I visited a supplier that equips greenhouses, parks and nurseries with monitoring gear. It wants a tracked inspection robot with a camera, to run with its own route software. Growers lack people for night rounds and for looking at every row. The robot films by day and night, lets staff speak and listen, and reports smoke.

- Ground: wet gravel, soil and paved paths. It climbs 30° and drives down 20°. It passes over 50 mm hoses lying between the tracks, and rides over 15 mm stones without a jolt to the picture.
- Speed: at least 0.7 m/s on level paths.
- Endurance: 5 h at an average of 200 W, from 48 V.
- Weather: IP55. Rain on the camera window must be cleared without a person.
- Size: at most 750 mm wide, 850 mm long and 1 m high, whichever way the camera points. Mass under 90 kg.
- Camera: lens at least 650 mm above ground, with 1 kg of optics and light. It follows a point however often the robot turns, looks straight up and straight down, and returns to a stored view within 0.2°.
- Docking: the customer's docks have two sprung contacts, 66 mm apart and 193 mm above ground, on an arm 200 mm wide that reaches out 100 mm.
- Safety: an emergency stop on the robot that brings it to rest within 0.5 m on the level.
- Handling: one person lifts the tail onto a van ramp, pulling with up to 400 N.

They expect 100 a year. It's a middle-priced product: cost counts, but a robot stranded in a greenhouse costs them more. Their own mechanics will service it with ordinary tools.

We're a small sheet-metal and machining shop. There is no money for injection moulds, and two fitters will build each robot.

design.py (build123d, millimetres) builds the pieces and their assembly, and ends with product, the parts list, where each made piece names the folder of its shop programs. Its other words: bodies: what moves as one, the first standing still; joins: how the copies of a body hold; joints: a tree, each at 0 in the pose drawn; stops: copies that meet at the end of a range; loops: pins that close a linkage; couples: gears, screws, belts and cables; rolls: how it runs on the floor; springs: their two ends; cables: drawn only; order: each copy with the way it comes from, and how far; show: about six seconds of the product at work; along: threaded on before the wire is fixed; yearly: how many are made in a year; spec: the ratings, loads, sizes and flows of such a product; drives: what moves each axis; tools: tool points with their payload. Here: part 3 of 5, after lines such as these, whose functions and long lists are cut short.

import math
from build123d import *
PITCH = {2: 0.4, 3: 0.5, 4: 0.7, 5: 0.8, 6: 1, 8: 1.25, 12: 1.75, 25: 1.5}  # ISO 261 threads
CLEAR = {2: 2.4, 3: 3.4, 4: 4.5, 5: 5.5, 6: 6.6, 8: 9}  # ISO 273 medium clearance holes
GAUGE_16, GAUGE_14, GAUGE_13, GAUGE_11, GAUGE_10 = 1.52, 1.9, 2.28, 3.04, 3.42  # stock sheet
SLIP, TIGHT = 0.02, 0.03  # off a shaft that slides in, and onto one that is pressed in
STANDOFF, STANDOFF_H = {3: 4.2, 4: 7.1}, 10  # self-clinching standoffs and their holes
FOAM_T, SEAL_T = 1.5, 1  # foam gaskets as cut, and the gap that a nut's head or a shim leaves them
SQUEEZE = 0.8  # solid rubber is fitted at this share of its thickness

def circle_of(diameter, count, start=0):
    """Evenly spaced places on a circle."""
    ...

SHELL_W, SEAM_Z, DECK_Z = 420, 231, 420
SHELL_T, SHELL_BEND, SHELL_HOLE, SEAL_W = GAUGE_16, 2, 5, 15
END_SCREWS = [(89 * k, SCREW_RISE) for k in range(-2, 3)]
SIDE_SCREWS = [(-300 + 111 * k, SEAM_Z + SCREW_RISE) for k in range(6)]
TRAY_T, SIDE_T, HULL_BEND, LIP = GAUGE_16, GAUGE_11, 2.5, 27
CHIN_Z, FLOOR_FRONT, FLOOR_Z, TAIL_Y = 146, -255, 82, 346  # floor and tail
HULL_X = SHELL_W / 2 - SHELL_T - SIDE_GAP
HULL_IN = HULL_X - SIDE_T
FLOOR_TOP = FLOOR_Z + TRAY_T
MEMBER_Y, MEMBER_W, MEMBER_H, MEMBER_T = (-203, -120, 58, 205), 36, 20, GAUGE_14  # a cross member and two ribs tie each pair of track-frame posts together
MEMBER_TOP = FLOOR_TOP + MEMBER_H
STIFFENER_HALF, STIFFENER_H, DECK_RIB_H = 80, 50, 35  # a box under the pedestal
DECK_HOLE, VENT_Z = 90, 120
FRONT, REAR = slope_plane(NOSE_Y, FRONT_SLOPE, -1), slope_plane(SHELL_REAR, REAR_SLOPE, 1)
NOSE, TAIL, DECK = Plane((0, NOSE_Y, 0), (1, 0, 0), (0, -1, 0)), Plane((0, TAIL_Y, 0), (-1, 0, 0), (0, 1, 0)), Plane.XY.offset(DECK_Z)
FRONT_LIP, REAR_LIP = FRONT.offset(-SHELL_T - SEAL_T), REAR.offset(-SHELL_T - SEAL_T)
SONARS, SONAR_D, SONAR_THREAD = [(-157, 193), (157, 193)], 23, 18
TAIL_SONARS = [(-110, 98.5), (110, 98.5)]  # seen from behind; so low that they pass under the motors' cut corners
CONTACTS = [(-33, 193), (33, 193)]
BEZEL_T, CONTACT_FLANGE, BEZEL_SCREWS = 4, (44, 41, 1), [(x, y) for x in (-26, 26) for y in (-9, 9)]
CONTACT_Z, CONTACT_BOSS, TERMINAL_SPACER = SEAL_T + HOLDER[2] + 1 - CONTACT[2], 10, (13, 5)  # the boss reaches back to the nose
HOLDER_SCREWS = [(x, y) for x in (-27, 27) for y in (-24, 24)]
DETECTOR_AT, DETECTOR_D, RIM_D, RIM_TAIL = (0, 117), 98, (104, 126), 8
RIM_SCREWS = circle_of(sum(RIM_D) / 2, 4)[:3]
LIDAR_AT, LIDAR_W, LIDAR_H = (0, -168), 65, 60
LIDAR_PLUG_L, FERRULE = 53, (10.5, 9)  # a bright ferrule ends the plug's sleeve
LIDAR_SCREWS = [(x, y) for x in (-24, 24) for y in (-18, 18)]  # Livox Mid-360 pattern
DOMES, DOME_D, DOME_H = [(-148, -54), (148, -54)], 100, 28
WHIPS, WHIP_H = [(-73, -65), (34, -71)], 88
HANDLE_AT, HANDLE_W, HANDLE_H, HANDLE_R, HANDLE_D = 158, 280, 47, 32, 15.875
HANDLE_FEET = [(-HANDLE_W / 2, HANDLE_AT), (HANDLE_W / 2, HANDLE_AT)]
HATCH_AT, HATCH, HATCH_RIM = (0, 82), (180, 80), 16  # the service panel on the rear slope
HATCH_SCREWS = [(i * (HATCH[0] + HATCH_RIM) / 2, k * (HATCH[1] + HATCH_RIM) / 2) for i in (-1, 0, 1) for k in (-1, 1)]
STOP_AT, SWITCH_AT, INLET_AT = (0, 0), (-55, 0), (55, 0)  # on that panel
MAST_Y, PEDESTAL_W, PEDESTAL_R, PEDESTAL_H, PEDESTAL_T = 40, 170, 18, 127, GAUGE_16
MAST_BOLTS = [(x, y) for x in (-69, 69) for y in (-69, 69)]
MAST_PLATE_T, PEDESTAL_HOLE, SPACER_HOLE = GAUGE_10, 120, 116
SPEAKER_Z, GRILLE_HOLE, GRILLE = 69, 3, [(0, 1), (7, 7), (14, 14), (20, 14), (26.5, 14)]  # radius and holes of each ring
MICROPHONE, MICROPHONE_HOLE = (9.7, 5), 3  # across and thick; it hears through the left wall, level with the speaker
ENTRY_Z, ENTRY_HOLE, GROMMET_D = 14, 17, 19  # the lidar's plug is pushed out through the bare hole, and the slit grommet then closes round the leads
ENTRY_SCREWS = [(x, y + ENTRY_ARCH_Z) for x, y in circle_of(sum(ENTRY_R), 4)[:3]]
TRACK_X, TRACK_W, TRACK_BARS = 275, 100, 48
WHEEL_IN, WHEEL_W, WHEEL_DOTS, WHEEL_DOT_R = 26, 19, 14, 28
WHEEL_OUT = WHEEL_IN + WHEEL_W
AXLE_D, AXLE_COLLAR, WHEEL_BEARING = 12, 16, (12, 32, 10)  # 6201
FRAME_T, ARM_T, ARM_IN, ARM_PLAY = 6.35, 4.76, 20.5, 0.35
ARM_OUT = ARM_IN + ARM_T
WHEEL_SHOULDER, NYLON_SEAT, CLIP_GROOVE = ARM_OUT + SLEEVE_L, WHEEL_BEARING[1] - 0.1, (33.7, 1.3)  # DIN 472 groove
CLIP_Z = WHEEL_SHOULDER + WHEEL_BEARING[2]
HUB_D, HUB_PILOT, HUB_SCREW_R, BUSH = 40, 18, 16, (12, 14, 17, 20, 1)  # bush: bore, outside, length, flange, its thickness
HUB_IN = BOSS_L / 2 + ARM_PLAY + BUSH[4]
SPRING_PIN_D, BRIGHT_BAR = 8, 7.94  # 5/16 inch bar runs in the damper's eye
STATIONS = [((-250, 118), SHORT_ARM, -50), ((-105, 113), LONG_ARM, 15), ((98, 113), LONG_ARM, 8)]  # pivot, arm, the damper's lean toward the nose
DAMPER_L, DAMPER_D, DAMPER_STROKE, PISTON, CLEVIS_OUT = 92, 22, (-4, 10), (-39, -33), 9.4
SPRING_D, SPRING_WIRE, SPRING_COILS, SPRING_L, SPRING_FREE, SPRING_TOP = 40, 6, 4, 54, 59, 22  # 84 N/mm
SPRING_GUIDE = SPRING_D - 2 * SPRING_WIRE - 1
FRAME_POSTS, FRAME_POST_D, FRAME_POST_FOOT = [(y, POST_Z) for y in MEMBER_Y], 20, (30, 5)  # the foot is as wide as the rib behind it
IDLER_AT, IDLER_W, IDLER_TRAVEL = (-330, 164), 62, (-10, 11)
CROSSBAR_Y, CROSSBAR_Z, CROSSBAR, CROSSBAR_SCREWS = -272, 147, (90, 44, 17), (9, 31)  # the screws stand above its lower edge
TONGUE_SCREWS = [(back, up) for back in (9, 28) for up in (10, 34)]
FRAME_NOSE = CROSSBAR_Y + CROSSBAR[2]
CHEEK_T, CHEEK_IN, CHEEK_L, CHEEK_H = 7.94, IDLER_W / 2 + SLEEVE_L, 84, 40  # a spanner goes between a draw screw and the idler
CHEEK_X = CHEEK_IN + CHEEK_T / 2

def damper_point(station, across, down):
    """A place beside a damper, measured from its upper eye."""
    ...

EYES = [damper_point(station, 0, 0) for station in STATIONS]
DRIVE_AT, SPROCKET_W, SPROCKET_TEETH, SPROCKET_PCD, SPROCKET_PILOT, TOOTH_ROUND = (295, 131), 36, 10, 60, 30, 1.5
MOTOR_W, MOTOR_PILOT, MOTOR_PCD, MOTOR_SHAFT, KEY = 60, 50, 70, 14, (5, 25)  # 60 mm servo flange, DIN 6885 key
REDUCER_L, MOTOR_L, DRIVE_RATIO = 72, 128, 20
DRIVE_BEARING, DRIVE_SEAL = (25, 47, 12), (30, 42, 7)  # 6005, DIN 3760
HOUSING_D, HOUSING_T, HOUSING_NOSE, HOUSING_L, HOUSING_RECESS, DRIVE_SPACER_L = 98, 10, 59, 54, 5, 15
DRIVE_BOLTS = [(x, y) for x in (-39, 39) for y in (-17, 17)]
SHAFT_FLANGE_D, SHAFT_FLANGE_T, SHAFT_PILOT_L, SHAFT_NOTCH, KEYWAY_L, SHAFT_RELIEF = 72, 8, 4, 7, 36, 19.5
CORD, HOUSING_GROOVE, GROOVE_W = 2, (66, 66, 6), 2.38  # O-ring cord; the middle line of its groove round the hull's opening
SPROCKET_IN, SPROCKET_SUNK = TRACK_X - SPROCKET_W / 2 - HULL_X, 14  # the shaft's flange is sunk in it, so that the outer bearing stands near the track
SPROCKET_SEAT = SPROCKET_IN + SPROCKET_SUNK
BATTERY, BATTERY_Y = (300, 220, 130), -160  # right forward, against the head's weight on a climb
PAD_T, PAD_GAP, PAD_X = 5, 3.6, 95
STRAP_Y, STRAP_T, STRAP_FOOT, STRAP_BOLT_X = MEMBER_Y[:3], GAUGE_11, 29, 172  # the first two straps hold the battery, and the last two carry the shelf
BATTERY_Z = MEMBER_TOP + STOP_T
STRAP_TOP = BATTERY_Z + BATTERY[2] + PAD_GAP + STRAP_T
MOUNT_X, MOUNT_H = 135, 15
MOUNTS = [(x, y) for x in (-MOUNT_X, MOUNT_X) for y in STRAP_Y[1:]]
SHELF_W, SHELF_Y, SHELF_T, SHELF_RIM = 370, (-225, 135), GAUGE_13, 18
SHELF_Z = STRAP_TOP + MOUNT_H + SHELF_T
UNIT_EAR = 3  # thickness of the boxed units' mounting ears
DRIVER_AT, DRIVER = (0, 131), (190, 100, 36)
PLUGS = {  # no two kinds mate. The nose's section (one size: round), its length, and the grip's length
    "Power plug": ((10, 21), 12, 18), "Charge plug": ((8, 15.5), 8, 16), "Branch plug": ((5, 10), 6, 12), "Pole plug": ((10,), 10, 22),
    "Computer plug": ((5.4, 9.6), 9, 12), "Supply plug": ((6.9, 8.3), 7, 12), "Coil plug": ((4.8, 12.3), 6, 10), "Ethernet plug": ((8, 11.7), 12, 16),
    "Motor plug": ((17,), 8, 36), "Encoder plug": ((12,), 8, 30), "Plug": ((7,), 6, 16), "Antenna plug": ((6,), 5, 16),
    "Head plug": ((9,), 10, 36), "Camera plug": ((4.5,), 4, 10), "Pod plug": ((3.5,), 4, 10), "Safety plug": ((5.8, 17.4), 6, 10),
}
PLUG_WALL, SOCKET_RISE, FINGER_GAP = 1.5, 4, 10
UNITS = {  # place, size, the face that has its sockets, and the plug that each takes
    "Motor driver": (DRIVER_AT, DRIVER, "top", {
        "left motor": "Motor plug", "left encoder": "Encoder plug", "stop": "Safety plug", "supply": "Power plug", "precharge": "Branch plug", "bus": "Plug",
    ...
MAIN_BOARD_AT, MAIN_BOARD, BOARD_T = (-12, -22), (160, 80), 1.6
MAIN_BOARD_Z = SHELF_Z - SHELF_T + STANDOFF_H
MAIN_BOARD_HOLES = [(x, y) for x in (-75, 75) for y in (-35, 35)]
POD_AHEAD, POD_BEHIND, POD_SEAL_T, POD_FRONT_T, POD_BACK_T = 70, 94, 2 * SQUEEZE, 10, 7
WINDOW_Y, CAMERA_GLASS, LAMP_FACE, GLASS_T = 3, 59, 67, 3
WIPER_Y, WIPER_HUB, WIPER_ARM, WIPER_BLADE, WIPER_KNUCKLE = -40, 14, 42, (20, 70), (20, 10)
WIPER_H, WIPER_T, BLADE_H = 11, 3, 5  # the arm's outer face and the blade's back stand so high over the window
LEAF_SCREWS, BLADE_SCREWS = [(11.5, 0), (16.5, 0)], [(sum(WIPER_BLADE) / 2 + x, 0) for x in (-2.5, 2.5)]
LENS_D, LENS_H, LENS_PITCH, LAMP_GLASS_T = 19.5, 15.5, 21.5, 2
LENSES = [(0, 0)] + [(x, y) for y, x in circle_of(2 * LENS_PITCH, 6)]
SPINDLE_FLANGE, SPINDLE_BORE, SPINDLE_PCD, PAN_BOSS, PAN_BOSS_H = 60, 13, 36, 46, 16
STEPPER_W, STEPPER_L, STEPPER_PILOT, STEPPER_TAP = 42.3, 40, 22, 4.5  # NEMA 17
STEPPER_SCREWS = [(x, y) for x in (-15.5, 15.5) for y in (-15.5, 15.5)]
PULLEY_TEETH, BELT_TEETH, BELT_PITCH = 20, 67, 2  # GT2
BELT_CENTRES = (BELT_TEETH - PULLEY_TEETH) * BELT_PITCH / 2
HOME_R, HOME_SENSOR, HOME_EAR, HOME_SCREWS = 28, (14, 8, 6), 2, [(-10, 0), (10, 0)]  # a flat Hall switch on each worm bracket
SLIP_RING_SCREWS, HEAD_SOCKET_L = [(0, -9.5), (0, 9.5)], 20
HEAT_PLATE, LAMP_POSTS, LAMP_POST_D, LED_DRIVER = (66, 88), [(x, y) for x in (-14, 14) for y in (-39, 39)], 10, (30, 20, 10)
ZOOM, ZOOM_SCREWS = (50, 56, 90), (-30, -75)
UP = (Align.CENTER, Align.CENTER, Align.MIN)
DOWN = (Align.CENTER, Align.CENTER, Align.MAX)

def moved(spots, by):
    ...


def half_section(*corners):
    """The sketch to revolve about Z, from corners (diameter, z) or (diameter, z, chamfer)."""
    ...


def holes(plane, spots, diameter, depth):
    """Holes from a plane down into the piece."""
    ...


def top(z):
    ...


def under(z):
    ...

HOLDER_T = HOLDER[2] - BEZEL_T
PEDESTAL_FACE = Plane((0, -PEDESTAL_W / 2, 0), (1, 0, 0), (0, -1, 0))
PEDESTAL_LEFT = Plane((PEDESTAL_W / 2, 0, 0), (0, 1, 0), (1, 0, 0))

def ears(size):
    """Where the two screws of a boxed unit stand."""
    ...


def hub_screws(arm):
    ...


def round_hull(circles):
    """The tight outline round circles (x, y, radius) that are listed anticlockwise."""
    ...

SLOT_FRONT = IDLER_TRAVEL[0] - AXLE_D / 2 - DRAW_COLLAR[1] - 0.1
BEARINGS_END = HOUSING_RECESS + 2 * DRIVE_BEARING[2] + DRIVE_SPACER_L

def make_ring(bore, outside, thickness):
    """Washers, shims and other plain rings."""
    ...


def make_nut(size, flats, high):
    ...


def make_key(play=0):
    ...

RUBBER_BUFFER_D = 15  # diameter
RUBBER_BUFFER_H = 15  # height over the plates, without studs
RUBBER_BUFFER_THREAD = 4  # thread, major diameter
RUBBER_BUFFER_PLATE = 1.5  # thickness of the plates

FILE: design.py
RUBBER_BUFFER_LOW_STUD = [10]  # stud below the lower plate, none in kind C
RUBBER_BUFFER_LOW_NUT = []  # depth of the tapped hole in the lower plate, none in kinds A and B
RUBBER_BUFFER_TOP_STUD = []  # stud above the upper plate, none in kinds B and C
RUBBER_BUFFER_TOP_NUT = [4]  # depth of the tapped hole in the upper plate, none in kind A


def rubber_buffer_helper(studs, nuts):
    low = (Align.CENTER, Align.CENTER, Align.MIN)
    with BuildPart() as plate:
        Cylinder(RUBBER_BUFFER_D / 2 - 0.3, RUBBER_BUFFER_PLATE, align=low)
        for length in studs:
            with Locations((0, 0, -length)):
                Cylinder(RUBBER_BUFFER_THREAD / 2, length + 0.1, align=low)
            chamfer(plate.faces().sort_by(Axis.Z)[0].edges(), 0.12 * RUBBER_BUFFER_THREAD)
        for depth in nuts:  # a closed bush, riveted in the plate and buried in the rubber
            Cylinder(0.78 * RUBBER_BUFFER_THREAD, depth + 1, align=low)
            Cylinder(RUBBER_BUFFER_THREAD / 2, depth, align=low, mode=Mode.SUBTRACT)
    return plate.part


def make_rubber_buffer_lower_plate():
    return rubber_buffer_helper(RUBBER_BUFFER_LOW_STUD, RUBBER_BUFFER_LOW_NUT)


def make_rubber_buffer_rubber_body():
    with BuildPart() as rubber:
        with Locations((0, 0, RUBBER_BUFFER_H / 2)):
            Cylinder(RUBBER_BUFFER_D / 2, RUBBER_BUFFER_H - 2 * RUBBER_BUFFER_PLATE)
        for depth in RUBBER_BUFFER_LOW_NUT:
            Cylinder(0.78 * RUBBER_BUFFER_THREAD + 0.02, 2 * depth + 2.04, mode=Mode.SUBTRACT)
        for depth in RUBBER_BUFFER_TOP_NUT:
            with Locations((0, 0, RUBBER_BUFFER_H)):
                Cylinder(0.78 * RUBBER_BUFFER_THREAD + 0.02, 2 * depth + 2.04, mode=Mode.SUBTRACT)
    return rubber.part


def make_rubber_buffer_upper_plate():
    with BuildPart() as plate:
        with Locations(Location((0, 0, RUBBER_BUFFER_H), (180, 0, 0))):
            add(rubber_buffer_helper(RUBBER_BUFFER_TOP_STUD, RUBBER_BUFFER_TOP_NUT))
    return plate.part


def make_ring_terminal():
    with BuildPart() as terminal:
        add(make_ring(4.3, 9, 0.8))
        with Locations((3, 0, 0)):
            Box(14, 5, 0.8, align=(Align.MIN, Align.CENTER, Align.MIN))
        with Locations((14, 0, 2.7)):
            Cylinder(2.6, 8, rotation=(0, 90, 0))
    return terminal.part


# Bought units


def make_damper_body():
    """Clevis at the origin, threaded outside for the spring's collar."""
    low, high = (face + stroke for face, stroke in zip(PISTON, DAMPER_STROKE))
    with BuildPart() as body:
        revolve(half_section((0, 0), (DAMPER_D, 0), (DAMPER_D, -50, 1), (8.06, -50), (8.06, low), (16.06, low), (16.06, high), (0, high)), Axis.Z)
        with BuildSketch(Plane.YZ):
            Circle(9)
        extrude(amount=CLEVIS_OUT, both=True)
        Cylinder(DAMPER_D / 2, 2 * DAMPER_L, mode=Mode.INTERSECT)
        with Locations((0, 0, -14)):
            Box(FRAME_T + 0.8, 30, 30, align=UP, mode=Mode.SUBTRACT)
            with Locations((-CLEVIS_OUT - 5, 0, 0), (CLEVIS_OUT + 5, 0, 0)):
                Box(10, 30, 30, align=UP, mode=Mode.SUBTRACT)
        holes(Plane.YZ.offset(15), [(0, 0)], AXLE_D + 0.05, 30)
    return body.part


def make_damper_rod():
    seat = -SPRING_TOP - SPRING_L
    with BuildPart() as rod:
        revolve(half_section(
            (0, PISTON[1]), (16, PISTON[1]), (16, PISTON[0]), (8, PISTON[0]), (8, seat + 3), (SPRING_GUIDE, seat + 3), (SPRING_GUIDE, seat),
            (SPRING_D - 3, seat), (SPRING_D - 3, seat - 3), (12, seat - 5), (12, -DAMPER_L), (0, -DAMPER_L)), Axis.Z)
        with Locations((0, 0, -DAMPER_L)):
            Cylinder(7, 2 * ARM_IN - 0.3, rotation=(0, 90, 0))
        holes(Plane.YZ.offset(ARM_IN), [(0, -DAMPER_L)], SPRING_PIN_D, 2 * ARM_IN)
    return rod.part


def make_damper_collar():
    with BuildPart() as collar:
        revolve(half_section((DAMPER_D, -3), (SPRING_GUIDE, -3), (SPRING_GUIDE, 0), (SPRING_D, 0), (SPRING_D, 5, 0.5), (DAMPER_D, 5)), Axis.Z)
        holes(top(5), circle_of(SPRING_D + 1, 6, 30), 5, 5)
    return collar.part


def servo_square(z, length):
    """A length of the 60 mm frame, from z toward the robot's middle."""
    with BuildSketch(top(z)) as square:
        RectangleRounded(MOTOR_W, MOTOR_W, 4)
    extrude(square.sketch, -length)


def make_reducer():
    with BuildPart() as case:
        servo_square(0, 12)
        Cylinder(MOTOR_W / 2 - 1, REDUCER_L, align=DOWN)
        servo_square(22 - REDUCER_L, 22)
        Cylinder(MOTOR_PILOT / 2 - 0.01, HOUSING_RECESS, align=UP)
        holes(top(HOUSING_RECESS), [(0, 0)], 41, HOUSING_RECESS)
        holes(top(0), [(0, 0)], 20.06, REDUCER_L)
        holes(top(-30), [(0, 0)], 26.2, 10.05)
        holes(under(-REDUCER_L), [(0, 0)], MOTOR_PILOT, 4)
        for face in (top(0), under(-REDUCER_L)):
            holes(face, circle_of(MOTOR_PCD, 4, 45), 5, 12)
    return case.part


def make_reducer_output():
    with BuildPart() as shaft:
        revolve(half_section((0, -35), (26, -35), (26, -30.05), (20, -30.05), (20, 0), (MOTOR_SHAFT - SLIP, 0), (MOTOR_SHAFT - SLIP, 34, 0.7), (0, 34)), Axis.Z)
        add(make_key(0.02), mode=Mode.SUBTRACT)
    return shaft.part


def make_reducer_input():
    with BuildPart() as hub:
        revolve(half_section((0, -35.1), (26, -35.1), (26, -40), (20, -40), (20, 5 - REDUCER_L), (MOTOR_SHAFT, 5 - REDUCER_L, 0.5), (MOTOR_SHAFT, 32 - REDUCER_L), (0, 32 - REDUCER_L)), Axis.Z)
        with Locations((0, 0, -REDUCER_L)):
            Box(MOTOR_SHAFT / 2 + 2.2, KEY[0] + 0.02, 32, align=(Align.MIN, Align.CENTER, Align.MIN), mode=Mode.SUBTRACT)
    return hub.part


def plug_body(kind, wall, length, align):
    """A block round the plug's nose."""
    section = [size + 2 * wall for size in PLUGS[kind][0]]
    with BuildPart(mode=Mode.PRIVATE) as block:
        if len(section) == 1:
            Cylinder(section[0] / 2, length, align=align)
        else:
            Box(*section, length, align=align)
    return block.part


def plug_nose(kind):
    """A flat, or two cut corners, let it in one way only."""
    section, length, _ = PLUGS[kind]
    with BuildPart(mode=Mode.PRIVATE) as nose:
        add(plug_body(kind, 0, length, DOWN))
        if len(section) == 1:
            split(bisect_by=Plane.YZ.offset(-0.36 * section[0]))
        else:
            chamfer(nose.edges().filter_by(Axis.Z).group_by(Axis.Y)[-1], section[0] / 4)
    return nose.part


def make_plug(kind):
    with BuildPart() as plug:
        add(plug_body(kind, PLUG_WALL, PLUGS[kind][2], UP))
        chamfer(plug.edges().group_by(Axis.Z)[-1], PLUG_WALL)
        add(plug_nose(kind))
    return plug.part


def sockets(row):
    """row: the kind of plug and the place of each socket's mouth, by its name."""
    for kind, place in row.values():
        with Locations(place):
            add(plug_body(kind, PLUG_WALL + 0.5, PLUGS[kind][1] + SOCKET_RISE, DOWN))
            add(plug_nose(kind), mode=Mode.SUBTRACT)


MOTOR_SOCKETS = {name: (kind, Plane((-MOTOR_W / 2, 0, z), (0, 0, 1), (-1, 0, 0)).location) for name, kind, z in (("motor", "Motor plug", -79), ("encoder", "Encoder plug", -107))}
BATTERY_SOCKETS = {
    name: (kind, Plane((x, BATTERY[1] / 2 + SOCKET_RISE, 90), (0, 0, 1), (0, 1, 0)).location) for name, kind, x in (("main", "Power plug", 125), ("charge", "Charge plug", 90))}
ZOOM_SOCKET = {"lead": ("Camera plug", Pos(8, 0, -8 - ZOOM[2] - SOCKET_RISE) * Rot(180, 0, 0))}
WIPER_SOCKET = {"lead": ("Pod plug", Pos(0, 0, -48 - SOCKET_RISE) * Rot(180, 0, 0))}
LED_SOCKET = {"lead": ("Pod plug", Pos(0, 0, LED_DRIVER[2] + SOCKET_RISE))}
HEAD_SOCKET = {"lead": ("Head plug", Rot(180, 0, 0))}


def unit_sockets(name):
    """A row on the unit's top or back, with room for fingers between the plugs."""
    _, size, face, kinds = UNITS[name]
    on_top = Pos(0, max(size[1] / 2 - 14, 0), size[2] + SOCKET_RISE)
    middle = on_top if face == "top" else Plane((0, size[1] / 2 + SOCKET_RISE, size[2] / 2), (1, 0, 0), (0, 1, 0)).location
    rooms = [PLUGS[kind][0][0] + 2 * PLUG_WALL + FINGER_GAP for kind in kinds.values()]
    return {role: (kind, middle * Pos(sum(rooms[:k]) + (rooms[k] - sum(rooms)) / 2, 0)) for k, (role, kind) in enumerate(kinds.items())}

def make_motor():
    """Winding, brake and encoder, one behind the other; z = 0 is its flange."""
    with BuildPart() as motor:
        servo_square(0, 7)
        with BuildSketch() as frame:
            Rectangle(MOTOR_W, MOTOR_W)
            chamfer(frame.vertices(), 18)
        extrude(amount=14 - MOTOR_L)
        Cylinder(27, MOTOR_L, align=DOWN)
        Cylinder(MOTOR_PILOT / 2 - 0.01, 3, align=UP)
        holes(top(3), [(0, 0)], MOTOR_SHAFT + 0.06, 18)
        holes(top(-15), [(0, 0)], 28.4, 60)
        holes(top(0), circle_of(MOTOR_PCD, 4, 45), CLEAR[5], 7)
        sockets(MOTOR_SOCKETS)
    return motor.part


def make_motor_rotor():
    with BuildPart() as rotor:
        revolve(half_section((0, -74.9), (28, -74.9), (28, -15.1), (MOTOR_SHAFT, -15.1), (MOTOR_SHAFT, 30, 0.7), (0, 30)), Axis.Z)
        with Locations((0, 0, 17)):
            Box(MOTOR_SHAFT / 2 + 2, KEY[0], 20, align=(Align.MIN, Align.CENTER, Align.CENTER))  # its key
    return rotor.part


def make_battery():
    with BuildPart() as pack:
        Box(*BATTERY, align=UP)
        fillet(pack.edges().filter_by(Axis.Z), 8)
        fillet(pack.edges().group_by(Axis.Z)[0], 3)
        sockets(BATTERY_SOCKETS)
    return pack.part


def make_unit(name):
    """A boxed unit with two mounting ears, a ribbed lid and its sockets."""
    size = UNITS[name][1]
    with BuildPart() as unit:
        Box(*size, align=UP)
        fillet(unit.edges().filter_by(Axis.Z), 3)
        Box(size[0] + 22, min(size[1] - 8, 30), UNIT_EAR, align=UP)
        holes(top(UNIT_EAR), ears(size), CLEAR[4], UNIT_EAR)
        if size[1] > 48:
            with Locations((0, -24, size[2])):
                with GridLocations(12, 0, int(size[0] // 14), 1):
                    Box(6, size[1], 6, mode=Mode.SUBTRACT)
        sockets(unit_sockets(name))
    return unit.part


def make_sonar():
    with BuildPart() as sonar:
        revolve(half_section((0, -24), (SONAR_THREAD, -24), (SONAR_THREAD, 0), (SONAR_D, 0), (SONAR_D, 2, 0.8), (17, 2), (17, -4), (0, -4)), Axis.Z)
    return sonar.part


DETECTOR_FLANGE = -SHELL_T - SEAL_T


def make_detector():
    """Flanged from behind; a lens in the middle and a test key beside it."""
    with BuildPart() as detector:
        with BuildSketch(Plane.XZ):
            with BuildLine():
                Polyline((13.5, 7), (24, 6.5), (DETECTOR_D / 2 - 2, 3.5), (DETECTOR_D / 2, 2), (DETECTOR_D / 2, DETECTOR_FLANGE), (RIM_D[1] / 2, DETECTOR_FLANGE),
                         (RIM_D[1] / 2, DETECTOR_FLANGE - 5), (42, DETECTOR_FLANGE - 5), (42, -28), (0, -28), (0, 13))
                RadiusArc((0, 13), (13.5, 7), 18)
            make_face()
        revolve(axis=Axis.Z)
        holes(top(DETECTOR_FLANGE), RIM_SCREWS, 3, 5)
        with BuildSketch():
            with Locations((-34, 0)):
                Ellipse(6.5, 11)
        extrude(amount=7)
    return detector.part


def make_lidar():
    with BuildPart() as lidar:
        with BuildSketch(Plane.XZ) as side:
            Rectangle(LIDAR_W, 28, align=(Align.CENTER, Align.MIN))
            fillet(side.vertices().group_by(Axis.Y)[-1], 7)
        extrude(amount=LIDAR_W / 2, both=True)
        with BuildSketch():
            RectangleRounded(LIDAR_W, LIDAR_W, 5)
        extrude(amount=LIDAR_H, mode=Mode.INTERSECT)
        with Locations(*[(x, 0, 4) for x in (-30, 30)]):  # cooling fins
            with GridLocations(0, 6.6, 1, 8):
                Box(14, 4.2, 30, align=UP, mode=Mode.SUBTRACT)
        revolve(half_section((0, 26), (50, 26), (50, 34, 1), (46, 34), (46, 37), (0, 37)), Axis.Z)
        with Locations((0, 0, 29)):  # the collar's ribs
            with PolarLocations(25, 36):
                Box(2, 2, 6, align=UP, mode=Mode.SUBTRACT)
        holes(top(28), [(x, y) for x in (-21, 21) for y in (-27, 27)], 4.5, 2)  # the cover's sunk screws
        holes(under(0), LIDAR_SCREWS, 3, 5)
        with Locations((0, LIDAR_W / 2, 14)):
            Cylinder(6, 8, rotation=(-90, 0, 0), align=UP)  # IEC 61076-2-101 M12 socket
    return lidar.part


def make_lidar_dome():
    with BuildPart() as dome:
        with Locations((0, 0, LIDAR_H - 22)):
            Sphere(22)
        split(bisect_by=top(37))
    return dome.part


def make_lidar_plug():
    with BuildPart() as plug:
        revolve(half_section((12, -6), (15, -6), (15, 8), (13, 8), (13, 26), (10, 30), (10, LIDAR_PLUG_L), (0, LIDAR_PLUG_L), (0, 0), (12, 0)), Axis.Z)
    return plug.part


def make_dome_foot():
    with BuildPart() as foot:
        revolve(half_section((0, -16), (12, -16), (12, 0), (DOME_D - 6, 0), (DOME_D - 1, 4), (0, 4)), Axis.Z)
    return foot.part


def make_dome():
    with BuildPart() as dome:
        with BuildSketch(Plane.XZ):
            with BuildLine():
                Polyline((0, DOME_H), (0, 7.5), (DOME_D / 2, 7.5), (DOME_D / 2 - 1, 10))
                TangentArc((0, DOME_H), (DOME_D / 2 - 1, 10), tangent=(1, 0))
            make_face()
        revolve(axis=Axis.Z)
    return dome.part


def make_whip():
    with BuildPart() as whip:
        with BuildSketch(Plane.XZ):
            with BuildLine():
                Polyline((2, 46), (0.8, 46), (0.8, WHIP_H - 11), (2, WHIP_H - 11), (2, WHIP_H), (0, WHIP_H), (0, 0), (14.5, 0), (14.5, 5))
                Spline((14.5, 5), (7.5, 11), (4, 24), (2, 46))
            make_face()
        revolve(axis=Axis.Z)
    return whip.part


def make_air_sensor():
    """Clips on the handle."""
    with BuildPart() as sensor:
        Cylinder(HANDLE_D / 2 + 1.2, 16, rotation=(0, 90, 0))
        with Locations((0, HANDLE_D / 2, 0)):
            Box(16, 10, 14)
        holes(Plane.YZ.offset(8), [(0, 0)], HANDLE_D, 16)
        with Locations((0, -HANDLE_D / 2, 0)):
            Box(16, HANDLE_D, HANDLE_D - 1, mode=Mode.SUBTRACT)
    return sensor.part


def make_panel_part(thread, head, high, deep):
    """A stop button, main switch or socket that a nut holds in its panel hole."""
    with BuildPart() as part:
        neck = min(head, thread + 6)
        revolve(half_section((0, -deep), (thread - 2, -deep), (thread - 2, -12), (thread, -12), (thread, 0), (neck, 0), (neck, high / 2), (head + 1, high / 2), (head + 1, high, high / 5), (0, high)), Axis.Z)
    return part.part


def make_vent():
    """Lets the closed hull breathe through a membrane"""
    with BuildPart() as vent:
        add(make_nut(8, 17, 3))
        revolve(half_section((6, -10), (12, -10), (12, 0), (16, 0), (16, 6, 1), (0, 6), (0, 3), (6, 3)), Axis.Z)
    return vent.part


def make_breather():
    with BuildPart() as breather:
        add(make_nut(3, 9, 2.5))
        revolve(half_section((3, -5), (6, -5), (6, 0), (8, 0), (8, 6, 1.5), (0, 6), (0, 2), (3, 2)), Axis.Z)
    return breather.part


def make_speaker():
    with BuildPart() as speaker:
        revolve(half_section((58, 0), (66, 0), (66, 3), (60, 3), (38, 14), (38, 26), (0, 26), (0, 8), (20, 8)), Axis.Z)
    return speaker.part


def make_microphone():
    across, thick = MICROPHONE
    with BuildPart() as microphone:
        Cylinder(across / 2, thick, align=UP)
        holes(under(0), [(0, 0)], 6, 0.5)  # the membrane lies behind the rim
    return microphone.part


def make_stepper():
    with BuildPart() as motor:
        Box(STEPPER_W, STEPPER_W, STEPPER_L, align=DOWN)
        chamfer(motor.edges().filter_by(Axis.Z), 4.5)
        Cylinder(STEPPER_PILOT / 2, 2, align=UP)
        holes(top(2), [(0, 0)], 5.06, 32)
        holes(top(0), STEPPER_SCREWS, 3, STEPPER_TAP)
    return motor.part


def make_stepper_shaft():
    with BuildPart() as shaft:
        revolve(half_section((0, -30), (5, -30), (5, 24, 0.4), (0, 24)), Axis.Z)
        with Locations((2, 0, 9)):  # flat for the set screw
            Box(1, 5, 15, align=(Align.MIN, Align.CENTER, Align.MIN), mode=Mode.SUBTRACT)
    return shaft.part


PULLEY_R = PULLEY_TEETH * BELT_PITCH / math.tau


def make_pulley(bore):
    """Teeth from z = 1 to 8, hub above them."""
    tip = 2 * PULLEY_R - 0.51
    with BuildPart() as pulley:
        revolve(half_section((bore, 0), (16, 0), (16, 1), (tip, 1), (tip, 8), (16, 8), (16, 16), (bore, 16)), Axis.Z)
        holes(top(8), circle_of(tip - 0.3, PULLEY_TEETH), 1.2, 7)
        holes(Plane((8, 0, 12.5), (0, 1, 0), (1, 0, 0)), [(0, 0)], 3, 8)
    return pulley.part


def make_belt():
    """Round both pulleys; the second stands at y = BELT_CENTRES."""
    def loop(radius):
        return round_hull([(0, 0, radius), (0, BELT_CENTRES, radius)])

    land = loop(PULLEY_R - 0.254)
    with BuildPart() as belt:
        extrude(Face(loop(PULLEY_R + 0.38), [land]), 6, dir=(0, 0, 1))
        with Locations(*[(way * (PULLEY_R - 0.35), k * BELT_PITCH) for way in (-1, 1) for k in range(3, int(BELT_CENTRES / BELT_PITCH) - 1)]):
            Cylinder(0.55, 6, align=UP)
    return belt.part


def make_slip_ring():
    with BuildPart() as stator:
        revolve(half_section((0, -20), (12.5, -20), (12.5, 0), (24, 0), (24, 2), (6.06, 2), (6.06, 0), (9.2, 0), (9.2, -14), (0, -14)), Axis.Z)
        holes(top(2), SLIP_RING_SCREWS, CLEAR[2], 2)
    return stator.part


def make_slip_ring_rotor():
    with BuildPart() as rotor:
        revolve(half_section((0, -13.95), (9, -13.95), (9, -0.05), (6, -0.05), (6, 8), (0, 8)), Axis.Z)
    return rotor.part


def make_head_socket():
    """On the slip ring's tail; it goes down the spindle's bore ahead of it. z = 0 is its mouth."""
    with BuildPart() as socket:
        Cylinder(SPINDLE_BORE / 2 - 0.05, HEAD_SOCKET_L, align=UP)
        with Locations(HEAD_SOCKET["lead"][1]):
            add(plug_nose("Head plug"), mode=Mode.SUBTRACT)
    return socket.part


def make_home_sensor():
    """Its lead leaves the long side toward +y."""
    with BuildPart() as sensor:
        Box(*HOME_SENSOR, align=UP)
        Box(2 * HOME_SCREWS[1][0] + 6, HOME_SENSOR[1], HOME_EAR, align=UP)
        holes(top(HOME_EAR), HOME_SCREWS, CLEAR[2], HOME_EAR)
    return sensor.part


def make_led_driver():
    with BuildPart() as driver:
        Box(*LED_DRIVER, align=UP)
        sockets(LED_SOCKET)
    return driver.part


def make_zoom_block():
    """z = 0 is the front plate's back, and the origin lies on the lens axis."""
    with BuildPart() as block:
        with Locations((0, 0, -8)):
            Box(*ZOOM, align=DOWN)
        revolve(half_section((0, -8), (48, -8), (48, 5), (42, 5), (34, 0), (26, 0), (18, 2.5), (0, 3.5)), Axis.Z)
        holes(Plane((0, -ZOOM[1] / 2, 0), (0, 0, 1), (0, -1, 0)), [(z, 0) for z in ZOOM_SCREWS], 3, 6)
        sockets(ZOOM_SOCKET)
    return block.part


def make_wiper_motor():
    with BuildPart() as motor:
        revolve(half_section((0, -48), (12, -48), (12, 0), (8, 0), (8, POD_FRONT_T), (4.04, POD_FRONT_T), (4.04, -10), (0, -10)), Axis.Z)
        sockets(WIPER_SOCKET)
    return motor.part


def make_wiper_shaft():
    with BuildPart() as shaft:
        Cylinder(2, 29, align=UP)
        with Locations((-1.5, 0, 21)):  # flat for the set screw
            Box(1, 4, 8, align=(Align.MAX, Align.CENTER, Align.MIN), mode=Mode.SUBTRACT)
    return shaft.part


def make_wiper_blade():
    """z = 0 is its back; the lip lies on the window."""
    (near, far), middle, under_side = WIPER_BLADE, sum(WIPER_BLADE) / 2, 1.4 - BLADE_H
    with BuildPart() as blade:
        with BuildSketch(Plane.XZ):
            Polygon((near, under_side), (far, under_side), (far, under_side + 1.2), (middle + 6, 0), (middle - 6, 0), (near, under_side + 1.2), align=None)
        extrude(amount=2, both=True)
        with Locations((middle, 0, -BLADE_H)):
            Box(far - near, 1, BLADE_H + under_side, align=UP)
        holes(top(0), BLADE_SCREWS, 2, 3.5)
    return blade.part


def make_lens_holder():
    with BuildPart() as holder:
        Cylinder(LAMP_FACE / 2, GLASS_T, align=UP)
        holes(top(GLASS_T), LENSES, LENS_D + 0.1, GLASS_T)
    return holder.part


def make_lens():
    """A collimator over one LED."""
    with BuildPart() as lens:
        revolve(half_section((7, 0), (10, 0), (LENS_D, LENS_H - 1.5), (LENS_D, LENS_H), (7, LENS_H), (6, LENS_H - 3), (0, LENS_H - 2), (0, 4), (7, 4)), Axis.Z)
    return lens.part


# Where each copy stands, what it moves with, and the order in which it goes on.
# Every thread gets medium thread locker, which also seals those that pass an outer wall

PLACES, BODIES, PORTS = {}, {"hull": []}, {}
JOINS, JOINTS, STOPS, LOOPS, COUPLES, SPRINGS, DRIVES = [], [], [], [], [], [], []
X, Y, Z = Vector(1, 0, 0), Vector(0, 1, 0), Vector(0, 0, 1)
FLIP = Rot(180, 0, 0)
UPRIGHT = Plane.YZ.location  # for flat pieces that are drawn in (y, z)


def at(point, z=Z, x=None):
    return Plane(origin=point, x_dir=x, z_dir=z).location


def axis(place, way=Z):
    return tuple(round(v, 6) for v in (place * Pos(way)).position - place.position)


def point(place, *local):
    return tuple(round(v, 4) for v in (place * Pos(*local)).position)


def spread(place, spots, z=0, turn=Location()):
    return [place * Pos(x, y, z) * turn for x, y in spots]


def fit(piece, place, body="hull"):
    PLACES.setdefault(piece, []).append(place)
    name = f"{piece}-{len(PLACES[piece])}"
    BODIES.setdefault(body, []).append(name)
    return name


def step(steps, copies, way, travel=30, **more):
    steps.append({"put": copies, "from": tuple(way), "travel": travel, **more})
    return copies


def put(steps, piece, place, body="hull", way=None, travel=30, **more):
    """One copy, or a list of them, brought in along its own z unless a way is given."""
    if isinstance(place, list):
        return step(steps, [fit(piece, p, body) for p in place], way or axis(place[0]), travel, **more)
    return put(steps, piece, [place], body, way, travel, **more)[0]


def screws(steps, piece, places, body="hull"):
    return put(steps, piece, places, body, travel=int(piece.rpartition("x")[2]) + 2)


def sealed_screws(steps, piece, places, *onward, body="hull"):
    """Screws through an outer wall, each on a bonded washer; onward is the way out of a closed room."""
    size, length = piece.split()[-1].split("x")
    path = [axis(places[0], (int(length) + 2) * Z), *onward]
    put(steps, f"Sealing washer {size}", places, body, path=path)
    put(steps, piece, [place * Pos(0, 0, 1) for place in places], body, path=path)


def sheet_nuts(steps, piece, sheet, places, way=None):
    """Nuts and standoffs that are fixed in their sheet."""
    how = {"Clinch": "press", "Standoff": "press", "Rivet": "crimp", "Weld": "weld"}[piece.split()[0]]
    join(how, sheet, *put(steps, piece, places, way=way, travel=14))


def mast_joint(steps, z):
    """A gasket on the face at this height, with a shim round each of the four screws."""
    put(steps, "Mast seal", Pos(0, MAST_Y, z), travel=5)
    put(steps, "Mast shim", spread(Pos(0, MAST_Y, z), MAST_BOLTS), travel=5)


def bring(steps, name, inner, way, travel):
    steps += [{"group": name, "steps": inner}, {"put": ["@" + name], "from": tuple(way), "travel": travel}]


def join(how, first, *others):
    JOINS.extend([first, other, how] for other in others)


def hinge(name, on, place, **more):
    JOINTS.append({"name": name, "type": "hinge", "on": on, "moves": name, "at": point(place, 0, 0, 0), "axis": axis(place), **more})


def bearing(steps, size, place, inner_body, outer_body, way=None, travel=20):
    """Gives its inner and its outer ring."""
    return step(steps, [fit(f"Inner ring {size}", place, inner_body), fit(f"Outer ring {size}", place, outer_body)], way or axis(place), travel)


def plug_in(steps, name, unit, place, row, body="hull", onward=((0, 0, 150),)):
    """A plug in each socket; the leads begin at their tails."""
    PORTS[name] = {}
    for role, (kind, socket) in row.items():
        _, nose, grip = PLUGS[kind]
        PORTS[name][role] = place * socket * Pos(0, 0, grip)
        join("press", unit, put(steps, kind, place * socket, body, path=[axis(place * socket, (nose + 2) * Z), *onward]))


def end_screw(steps, place, body):
    put(steps, "Axle washer", place, body, travel=10)
    screws(steps, "Cap screw M6x12", [place * Pos(0, 0, 2)], body)


def wheel_half(steps, piece, sleeve_piece, place, name, on):
    put(steps, sleeve_piece, place, on)
    half = []
    wheel = put(half, piece, place, name)
    join("press", wheel, bearing(half, 6201, place * Pos(0, 0, WHEEL_SHOULDER), on, name)[1])
    put(half, "Bore circlip", place * Pos(0, 0, CLIP_Z), name, travel=8)
    bring(steps, name, half, axis(place), 30)
    put(steps, "Wheel sleeve", place * Pos(0, 0, CLIP_Z - ARM_OUT), on, travel=8)
    hinge(name, on, place * Pos(0, 0, WHEEL_OUT - WHEEL_W / 2))
    return wheel


def arm_travel(station):
    """The arm's angles at the two ends of its damper's stroke."""
    pivot, arm, _ = station
    eye, pin = Vector(damper_point(station, 0, 0)) - Vector(pivot), Vector(arm["pin"])
    ends = [math.acos((eye.length**2 + pin.length**2 - (DAMPER_L - stroke) ** 2) / (2 * eye.length * pin.length)) for stroke in DAMPER_STROKE]
    return [round(eye.get_angle(pin) - math.degrees(end), 2) for end in ends]


def damper_swing(station):
    """How far a damper swings about its upper eye while its arm goes through its travel."""
    eye, pin = Vector(damper_point(station, 0, 0)) - Vector(station[0]), Vector(station[1]["pin"])
    (low, high), drawn = arm_travel(station), pin - eye
    ways = [drawn] + [pin.rotate(Axis.Z, low + (high - low) * k / 20) - eye for k in range(21)]
    angles = [round(math.degrees(math.atan2(drawn.cross(way).Z, drawn.dot(way))), 2) for way in ways]
    return [min(angles), max(angles)]


def suspension(steps, side, middle, frame, boss, number):
    """One arm with its twin wheel and spring, and the roller on the damper's upper pin."""
    station = STATIONS[number]
    pivot, arm, lean = station
    name, case, rod = (f"{side} {part} {number + 1}" for part in ("arm", "damper", "damper rod"))
    root, eye = middle * Pos(*pivot), middle * Pos(*EYES[number])
    upright = at(eye.position, (0, -math.sin(math.radians(lean)), math.cos(math.radians(lean))), X)
    strut = []
    ends = step(strut, [fit("Damper body", upright, case), fit("Damper rod", upright, rod)], axis(upright))
    spring = put(strut, "Spring", upright * Pos(0, 0, -SPRING_TOP - SPRING_L), case, travel=90)
    put(strut, "Damper collar", upright * Pos(0, 0, -SPRING_TOP), case, travel=40)
    put(strut, "Spring pin", root * Pos(*arm["pin"]), name, travel=45)
    bring(steps, case, strut, axis(upright, -Z), 130)
    join("press", frame, put(steps, "Roller axle" if number else "Damper pin", eye, travel=70))
    join("press", boss, put(steps, "Pivot pin", root, way=-X, travel=40))
    for flip, face in ((Location(), "left"), (FLIP, "right")):
        plate, out = [], root * flip
        put(plate, "Long arm" if number else "Short arm", root * Pos(0, 0, -ARM_OUT if face == "right" else ARM_IN), name)
        turned = root * Rot(0, 0, math.degrees(math.atan2(*hub_screws(arm)[0][::-1]))) * flip
        hub = put(plate, "Arm hub", turned, name, axis(out, -Z))
        join("press", hub, put(plate, "Pivot bush", out * Pos(0, 0, HUB_IN), name, axis(out, -Z)))
        screws(plate, "Button screw M4x12", spread(turned, circle_of(2 * HUB_SCREW_R, 2), ARM_OUT), name)
        bring(steps, f"{name} {face}", plate, axis(out), 45)
        end_screw(steps, out * Pos(0, 0, ARM_OUT + ARM_PLAY), "hull")
        screws(steps, "Button screw M5x12", [root * Pos(*arm["pin"]) * flip * Pos(0, 0, ARM_OUT)], name)
        if face == "left":
            put(steps, "Wheel axle", root * Pos(*arm["axle"]), name, -X, 80)
    hinge(name, "hull", root, range=arm_travel(station))
    hinge(case, "hull", eye, range=damper_swing(station))
    JOINTS.append({"name": rod, "type": "slide", "on": case, "moves": rod, "at": point(upright, 0, 0, -44), "axis": axis(upright), "range": list(DAMPER_STROKE)})
    LOOPS.append({"between": [rod, name], "at": point(root, *arm["pin"], 0), "axis": tuple(X)})
    STOPS.extend({"joint": name, "at": angle, "between": ends} for angle in arm_travel(station))
    SPRINGS.append({"copy": spring, "from": [case, point(upright, 0, 0, -SPRING_TOP)], "to": [rod, point(upright, 0, 0, -SPRING_TOP - SPRING_L)]})
    wheels = []
    for flip, face in ((Location(), "left"), (FLIP, "right")):
        hub = root * Pos(*arm["axle"]) * flip
        wheels.append((f"{side} wheel {number + 1} {face} half", wheel_half(steps, "Road wheel", "Wheel sleeve", hub, f"{side} wheel {number + 1} {face} half", name)))
        end_screw(steps, hub * Pos(0, 0, WHEEL_OUT), name)
        if number:
            wheels.append((f"{side} roller {number} {face} half", wheel_half(steps, "Roller", "Roller sleeve", eye * flip, f"{side} roller {number} {face} half", "hull")))
            end_screw(steps, eye * flip * Pos(0, 0, WHEEL_OUT + 0.1), "hull")
    return wheels


def idler_fork(side, middle):
    """The idler between its slotted cheeks."""
    steps, slider, name = [], f"{side} tensioner", f"{side} idler"
    centre = middle * Pos(*IDLER_AT)
    idler = put(steps, "Idler", centre, name)
    for flip in (Location(), FLIP):
        join("press", idler, bearing(steps, 6201, centre * flip * Pos(0, 0, IDLER_W / 2 - WHEEL_BEARING[2]), slider, name, travel=35)[1])
        if flip is not FLIP:
            axle = put(steps, "Idler axle", centre, slider, -X, 100)
    JOINTS.append({"name": slider, "type": "slide", "on": "hull", "moves": slider, "at": point(centre, 0, 0, 0), "axis": tuple(Y), "range": list(IDLER_TRAVEL)})
    hinge(name, slider, centre)
    for flip, way, face in ((Location(), 1, "left"), (FLIP, -1, "right")):
        put(steps, "Wheel sleeve", centre * flip * Pos(0, 0, IDLER_W / 2 - ARM_OUT), slider)
        cheek = put(steps, "Idler cheek", centre * Pos(0, 0, way * CHEEK_X), way=way * X)
        tip = at(point(centre, CROSSBAR_Y - CHEEK_L - IDLER_AT[0], 0, way * CHEEK_X), -Y)
        collar = put(steps, "Draw collar", at(point(centre, SLOT_FRONT + 0.1, 0, way * CHEEK_X), Y), f"{side} draw screw {face}", way * X)
        screw = screws(steps, "Hex screw M5x40", [tip], f"{side} draw screw {face}")[0]
        put(steps, "Axle nut", centre * flip * Pos(0, 0, CHEEK_IN + CHEEK_T), slider, travel=12)
        join("glue", screw, collar)
        hinge(f"{side} draw screw {face}", "hull", tip, range=[end * 360 / PITCH[5] for end in IDLER_TRAVEL])
        if face == "left":
            COUPLES.append({"follows": slider, "drive": f"{side} draw screw {face}", "ratio": PITCH[5] / 360, "between": [axle, screw]})
        else:  # the fitter turns both screws alike
            COUPLES.append({"follows": f"{side} draw screw {face}", "drive": slider, "ratio": 360 / PITCH[5], "between": [screw, axle]})
    STOPS.extend({"joint": slider, "at": end, "between": [axle, other]} for end, other in zip(IDLER_TRAVEL, (collar, cheek)))
    return steps, (name, idler)


def side_frame(side, way):
    steps, middle = [], Pos(way * TRACK_X, 0, 0) * UPRIGHT
    frame = put(steps, "Side frame", middle)
    join("weld", frame, *put(steps, "Frame post", [at((way * (TRACK_X - FRAME_T / 2), y, z), -way * X) for y, z in FRAME_POSTS]))  # a plug weld and a 4 mm fillet each
    bosses = put(steps, "Pivot boss", spread(middle, [pivot for pivot, _, _ in STATIONS]), way=-X)
    join("weld", frame, *bosses)
    bar = at((way * TRACK_X, FRAME_NOSE, CROSSBAR_Z), -Y, X)
    put(steps, "Crossbar", bar)
    screws(steps, "Black screw M6x16", spread(middle, moved(TONGUE_SCREWS, (FRAME_NOSE, CROSSBAR_Z)), -FRAME_T / 2, FLIP))
    fork, idler = idler_fork(side, middle)
    bring(steps, f"{side} fork", fork, -Y, 40)
    screws(steps, "Hex screw M5x25", spread(bar, [(x, z) for x in (-CHEEK_X, CHEEK_X) for z in CROSSBAR_SCREWS], 0, FLIP))
    return steps, [idler] + [wheel for number, boss in enumerate(bosses) for wheel in suspension(steps, side, middle, frame, boss, number)]


def track_drive(steps, side, way):
    """The cartridge of motor, reducer and sprocket shaft, and the sprocket on it."""
    name, rotor, unit = f"{side} track", f"{side} motor", []
    face = at((way * HULL_X, *DRIVE_AT), way * X, Y)
    back, inward = face * Pos(0, 0, -REDUCER_L), -way * X
    housing = put(unit, "Drive housing", face)
    for z in (BEARINGS_END - DRIVE_BEARING[2], HOUSING_RECESS):
        join("press", housing, bearing(unit, 6005, face * Pos(0, 0, z), name, "hull", inward, 50)[1])
        if z > HOUSING_RECESS:
            put(unit, "Drive spacer", face * Pos(0, 0, z - DRIVE_SPACER_L), name, inward, 40)
    join("press", housing, put(unit, "Lip seal", face * Pos(0, 0, HOUSING_L - DRIVE_SEAL[2])))
    put(unit, "Sprocket shaft", face, name, travel=60)
    put(unit, "Circlip", face * Pos(0, 0, HOUSING_RECESS - 1.2), name, inward)
    gear = []
    _, output, sun = step(gear, [fit("Reducer", face), fit("Reducer output", face, name), fit("Reducer input", face, rotor)], inward)
    put(gear, "Key", face, name, Y)
    motor = step(gear, [fit("Motor", back), fit("Motor rotor", back, rotor)], inward, 40)
    screws(gear, "Cap screw M5x16", spread(back, circle_of(MOTOR_PCD, 4, 45), -7, FLIP))
    bring(unit, f"{side} gearmotor", gear, inward, 45)
    for spot in circle_of(MOTOR_PCD, 4, 45):
        put(unit, "Sealing washer M5", face * Pos(*spot, HOUSING_T), path=[axis(face, 2 * Z), axis(face, Vector(spot))])
        put(unit, "Cap screw M5x20", face * Pos(*spot, HOUSING_T + 1), path=[axis(face, 21 * Z), axis(face, Vector(spot))])
    put(unit, "Housing ring", face * Pos(0, 0, CORD * SQUEEZE / 2), way=inward, travel=REDUCER_L + MOTOR_L + 10)
    bring(steps, f"{side} cartridge", unit, way * X, REDUCER_L + MOTOR_L + 10)
    sealed_screws(steps, "Cap screw M6x20", spread(face, DRIVE_BOLTS, HOUSING_T))
    plug_in(steps, f"{side} motor", motor[0], back, MOTOR_SOCKETS)
    wheel = []
    sprocket = put(wheel, "Sprocket", face * Pos(0, 0, SPROCKET_IN), name)
    put(wheel, "Shaft ring", face * Pos(0, 0, SPROCKET_SEAT + SHAFT_PILOT_L + CORD * SQUEEZE / 2), name, inward, 10)
    bring(steps, f"{side} sprocket", wheel, way * X, 30)
    put(steps, "Washer M6", spread(face, circle_of(SPROCKET_PCD, 6), SPROCKET_IN + SPROCKET_W), name)
    screws(steps, "Cap screw M6x30", spread(face, circle_of(SPROCKET_PCD, 6), SPROCKET_IN + SPROCKET_W + 1.6), name)
    hinge(name, "hull", at((way * TRACK_X, *DRIVE_AT), X))
    hinge(rotor, "hull", at(back.position, X))
    COUPLES.append({"follows": rotor, "drive": name, "ratio": DRIVE_RATIO, "between": [sun, output], "unit": True})
    DRIVES.append({"joint": name, "by": motor, "rated": 23, "peak": 44, "speed": 900, "brake": True})  # 1.27 N m x 20 x 0.92; the peak at the driver's 20 A
    return sprocket


def chassis(steps):
    tray = put(steps, "Hull tray", Location())
    sheet_nuts(steps, "Standoff M4", tray, spread(Pos(*DRIVER_AT, FLOOR_Z), ears(DRIVER)), -Z)
    members, walls = [], []
    for y in MEMBER_Y:
        channel = []
        members.append(put(channel, "Cross member", Pos(0, y, FLOOR_TOP)))
        if y in STRAP_Y:
            sheet_nuts(channel, "Clinch nut M6", members[-1], [Pos(x, y, MEMBER_TOP - MEMBER_T) * FLIP for x in (-STRAP_BOLT_X, STRAP_BOLT_X)])
        bring(steps, f"member {y}", channel, Z, 200)
    join("weld", tray, *members)
    for stop in put(steps, "Battery stop", [Pos(x, BATTERY_Y, MEMBER_TOP) for x in (-PAD_X, PAD_X)], travel=200):
        join("weld", stop, *members[:2])
    for way, x in ((-1, -HULL_X), (1, HULL_IN)):
        plate = []
        walls.append(put(plate, "Hull side", Pos(x, 0, 0) * UPRIGHT))
        sheet_nuts(plate, "Clinch nut M6", walls[-1], [at((way * HULL_IN, y, z), -way * X) for y, z in moved(DRIVE_BOLTS, DRIVE_AT)])
        ribs = put(plate, "Hull rib", [Pos(way * HULL_IN, y, z) * Rot(0, 0, 90 - 90 * way) for y, z in FRAME_POSTS], way=-way * X)
        join("weld", walls[-1], *ribs)  # all round, which also seals them
        bring(steps, f"wall {way}", plate, way * X, 30)
        join("weld", walls[-1], tray, *members)
        for rib, member in zip(ribs, members):
            join("weld", rib, member)
    for way, wall, seal in zip((-1, 1), walls, ("Right side seal", "Side seal")):
        sheet_nuts(steps, "Rivet nut M4", wall, [at((way * HULL_X, y, z), way * X) for y, z in SIDE_SCREWS])
        join("glue", wall, put(steps, seal, Pos(way * HULL_X, 0, SEAM_Z), way=way * X, travel=5))  # self-adhesive
    for lip in (FRONT_LIP, REAR_LIP):
        sheet_nuts(steps, "Rivet nut M4", tray, spread(lip.location, END_SCREWS))
        join("glue", tray, put(steps, "End seal", lip.location))  # self-adhesive
    put(steps, "Vent", TAIL.location * Pos(0, VENT_Z), travel=12)
    put(steps, "Vent nut", TAIL.location * Pos(0, VENT_Z, -TRAY_T) * FLIP, path=[(0, -110, 0), (0, 0, 200)])
    for spot in TAIL_SONARS:  # before the drives, which would bar their nuts
        step(steps, [fit("Sonar", TAIL.location * Pos(*spot)), fit("Sonar face", TAIL.location * Pos(*spot, -4))], Y)
        put(steps, "Nut M18", TAIL.location * Pos(*spot, -TRAY_T) * FLIP, path=[(0, -110, 0), (0, 0, 200)])
    for side, way in (("right", -1), ("left", 1)):
        frame, wheels = side_frame(side, way)
        bring(steps, f"{side} frame", frame, way * X, 40)
        sealed_screws(steps, "Cap screw M8x20", [at((way * (HULL_IN - SIDE_T), y, z), -way * X) for y, z in FRAME_POSTS], (-way * 30, 0, 0), (0, 0, 200))
        sprocket = track_drive(steps, side, way)
        track = put(steps, "Track", Pos(way * TRACK_X, 0, 0) * UPRIGHT, in_place="wound")  # levered on with the idler drawn back
        COUPLES.extend({"follows": name, "drive": f"{side} track", "between": [wheel, sprocket], "belt": track} for name, wheel in wheels)
    nose = NOSE.location
    for spot in SONARS:
        step(steps, [fit("Sonar", nose * Pos(*spot)), fit("Sonar face", nose * Pos(*spot, -4))], -Y)
        put(steps, "Nut M18", nose * Pos(*spot, -TRAY_T) * FLIP)
    for spot in CONTACTS:
        place, contact = nose * Pos(*spot), []
        sheet_nuts(steps, "Rivet nut M3", tray, spread(place, HOLDER_SCREWS))
        put(contact, "Contact holder", place * Pos(0, 0, SEAL_T))
        put(contact, "Contact plate", place * Pos(0, 0, CONTACT_Z))
        put(contact, "Contact bezel", place * Pos(0, 0, SEAL_T + HOLDER_T))
        screws(contact, "Cap screw M2x8", spread(place, BEZEL_SCREWS, SEAL_T + HOLDER_T + BEZEL_T / 2))
        put(contact, "Contact seal", place, way=Y, travel=5)
        bring(steps, f"contact {spot[0]}", contact, -Y, 20)
        screws(steps, "Button screw M3x16", spread(place, HOLDER_SCREWS, SEAL_T + HOLDER_T))
        put(steps, "Terminal spacer", place * FLIP, path=[(0, 50, 0), (0, 0, 100)])
        terminal = place * FLIP * Pos(0, 0, TERMINAL_SPACER[1]) * Rot(0, 0, -90)
        put(steps, "Ring terminal", terminal, path=[(0, 50, 0), (0, 0, 100)])
        put(steps, "Cap screw M4x12", terminal * Pos(0, 0, 0.8), path=[(0, 50, 0), (0, 0, 100)])
        PORTS.setdefault("Contacts", []).append(terminal * at((18, 0, 2.7), X))


def boxed_unit(steps, piece, z, turn=0):
    place = Pos(*UNITS[piece][0], z) * Rot(0, 0, turn)
    unit = put(steps, piece, place)
    screws(steps, "Button screw M4x8", spread(place, ears(UNITS[piece][1]), UNIT_EAR))
    plug_in(steps, piece, unit, place, unit_sockets(piece))

def electrics(steps):
    boxed_unit(steps, "Motor driver", FLOOR_Z + STANDOFF_H, 180)
    pack = Pos(0, BATTERY_Y, BATTERY_Z)
    battery = put(steps, "Battery", pack, travel=160)
    plug_in(steps, "Battery", battery, pack, BATTERY_SOCKETS)
    join("glue", battery, *put(steps, "Battery pad", [Pos(x, y, BATTERY_Z + BATTERY[2]) for x in (-PAD_X, PAD_X) for y in STRAP_Y[:2]]))  # self-adhesive
    for y in STRAP_Y:
        strap, crown, feet = [], Pos(0, 0, STRAP_TOP), [spot for spot in MOUNTS if spot[1] == y]
        put(strap, "Battery strap", Pos(0, y, MEMBER_TOP))
        for spot in feet:
            step(strap, [fit(f"Buffer {part}", crown * Pos(*spot, MOUNT_H) * FLIP) for part in ("stud", "rubber", "plate")], Z)
            screws(strap, "Button screw M4x6", spread(crown, [spot], -STRAP_T, FLIP))
        bring(steps, f"strap {y}", strap, Z, 160)
    screws(steps, "Cap screw M6x12", [Pos(x, y, MEMBER_TOP + STRAP_T) for x in (-STRAP_BOLT_X, STRAP_BOLT_X) for y in STRAP_Y])
    shelf, tray, board = Pos(0, 0, SHELF_Z), [], Pos(*MAIN_BOARD_AT, MAIN_BOARD_Z)
    sheet = put(tray, "Shelf", shelf)
    sheet_nuts(tray, "Clinch nut M4", sheet, spread(shelf, [ear for place, size, _, _ in list(UNITS.values())[1:] for ear in moved(ears(size), place)], -SHELF_T, FLIP))
    sheet_nuts(tray, "Standoff M3", sheet, spread(board, MAIN_BOARD_HOLES, -STANDOFF_H), -Z)
    bring(steps, "shelf", tray, Z, 30)
    put(steps, "Lock nut M4", spread(shelf, MOUNTS), travel=12)
    for piece in list(UNITS)[1:]:
        boxed_unit(steps, piece, SHELF_Z)
    put(steps, "Vehicle board", board)
    screws(steps, "Button screw M3x6", spread(board, MAIN_BOARD_HOLES, BOARD_T))


PEDESTAL = Pos(0, MAST_Y, DECK_Z)
GRILLE_FACE = PEDESTAL * PEDESTAL_FACE.location
MICROPHONE_SEAT = PEDESTAL * PEDESTAL_LEFT.location * Pos(0, SPEAKER_Z, -PEDESTAL_T) * FLIP
LIDAR = Pos(*LIDAR_AT, DECK_Z)
HATCH_FACE = REAR.location * Pos(*HATCH_AT)
PANEL_FACE = HATCH_FACE * Pos(0, 0, SEAL_T + GAUGE_14)
PANEL = {"Stop button": (STOP_AT, "Nut M22"), "Main switch": (SWITCH_AT, "Nut M22"), "Charge socket": (INLET_AT, "Nut M20")}


def pedestal():
    steps = []
    wall = put(steps, "Pedestal", PEDESTAL)
    inside = GRILLE_FACE * Pos(0, 0, -PEDESTAL_T)
    for name, place in (("foot", PEDESTAL * Pos(0, 0, SEAL_T)), ("top", PEDESTAL * Pos(0, 0, PEDESTAL_H - SEAL_T) * FLIP)):
        end = []
        plate = put(end, "Pedestal end", place)
        sheet_nuts(end, "Clinch nut M6", plate, spread(place, MAST_BOLTS, MAST_PLATE_T))
        bring(steps, f"pedestal {name}", end, axis(place, -Z), 30)
        join("weld", wall, plate)
    sheet_nuts(steps, "Rivet nut M3", wall, spread(GRILLE_FACE, ENTRY_SCREWS))
    join("glue", wall, put(steps, "Speaker", inside * Pos(0, SPEAKER_Z) * FLIP, path=[(0, 70, 0), (0, 0, 120)]))  # its rim is bedded in sealant
    join("glue", wall, put(steps, "Microphone", MICROPHONE_SEAT, path=[(-50, 0, 0), (0, 0, 120)]))  # so is this one's
    put(steps, "Grommet", GRILLE_FACE * Pos(0, ENTRY_Z), travel=10)
    put(steps, "Entry seal", GRILLE_FACE, travel=5)
    put(steps, "Entry plate", GRILLE_FACE * Pos(0, 0, SEAL_T), travel=15)
    screws(steps, "Button screw M3x10", spread(GRILLE_FACE, ENTRY_SCREWS, SEAL_T + GAUGE_16))
    return steps


def shell():
    steps, front, rear = [], FRONT.location * Pos(*DETECTOR_AT), REAR.location
    roof, ceiling = put(steps, "Shell top", Location()), Pos(0, 0, DECK_Z - 2 * SHELL_T)
    box = []
    stiffener = put(box, "Deck stiffener", Pos(0, 0, DECK_Z - SHELL_T))
    join("weld", stiffener, *put(box, "Deck rib", [ceiling * Pos(x, MAST_Y) * UPRIGHT for x in (-STIFFENER_HALF, STIFFENER_HALF)], way=-Z, travel=60))
    bring(steps, "deck box", box, -Z, 200)
    join("weld", roof, stiffener)  # spot welds, 25 apart along both webs
    join("weld", roof, *put(steps, "Handle pad", spread(rear, HANDLE_FEET, -SHELL_T, FLIP)))  # spot welds
    for way, x in ((-1, -SHELL_W / 2), (1, SHELL_W / 2 - SHELL_T)):
        join("weld", put(steps, "Shell side", Pos(x, 0, 0) * UPRIGHT, way=way * X), roof, stiffener)  # the outer seam is ground flush
    put(steps, "Edge ring", PEDESTAL, travel=10)
    mast_joint(steps, DECK_Z)
    bring(steps, "pedestal", pedestal(), Z, 20)
    screws(steps, "Cap screw M6x12", spread(ceiling, moved(MAST_BOLTS, (0, MAST_Y)), 0, FLIP))
    step(steps, [fit("Lidar", LIDAR), fit("Lidar dome", LIDAR)], Z)
    sealed_screws(steps, "Button screw M3x6", spread(LIDAR, LIDAR_SCREWS, -SHELL_T, FLIP))
    plug = at(point(LIDAR, 0, LIDAR_W / 2 + 8, 14), Y)
    step(steps, [fit("Lidar plug", plug), fit("Lidar ferrule", plug * Pos(0, 0, LIDAR_PLUG_L))], Y, 10)
    PORTS["lidar"] = plug * Pos(0, 0, LIDAR_PLUG_L + FERRULE[1])
    for spot in DOMES:
        place = Pos(*spot, DECK_Z)
        step(steps, [fit("Antenna foot", place), fit("Antenna seal", place * Pos(0, 0, 4)), fit("Antenna dome", place)], Z)
        put(steps, "Nut M12", place * Pos(0, 0, -SHELL_T) * FLIP)
    join("magnet", roof, *put(steps, "Whip antenna", spread(DECK.location, WHIPS)))
    put(steps, "Detector seal", front * Pos(0, 0, -SHELL_T - FOAM_T), way=axis(front, -Z))
    put(steps, "Detector", front, way=axis(front, -Z))
    put(steps, "Detector rim", front)
    screws(steps, "Button screw M3x10", spread(front, RIM_SCREWS, GAUGE_11))
    grip = rear * Pos(0, HANDLE_AT)
    handle = put(steps, "Handle", grip)
    sealed_screws(steps, "Button screw M8x16", spread(rear, HANDLE_FEET, -SHELL_T - GAUGE_11, FLIP))
    join("snap", handle, put(steps, "Air sensor", grip * Pos(42, 0, HANDLE_H) * Rot(-20, 0, 0), way=axis(grip * Rot(-20, 0, 0), Y)))
    sheet_nuts(steps, "Rivet nut M4", roof, spread(HATCH_FACE, HATCH_SCREWS))
    join("glue", roof, put(steps, "Panel seal", HATCH_FACE, travel=5))  # self-adhesive
    return steps


def service_panel():
    steps = []
    put(steps, "Service panel", HATCH_FACE * Pos(0, 0, SEAL_T))
    for piece, (spot, nut) in PANEL.items():
        put(steps, piece, PANEL_FACE * Pos(*spot), travel=55)
        put(steps, nut, PANEL_FACE * Pos(*spot, -GAUGE_14) * FLIP, travel=50)
    return steps
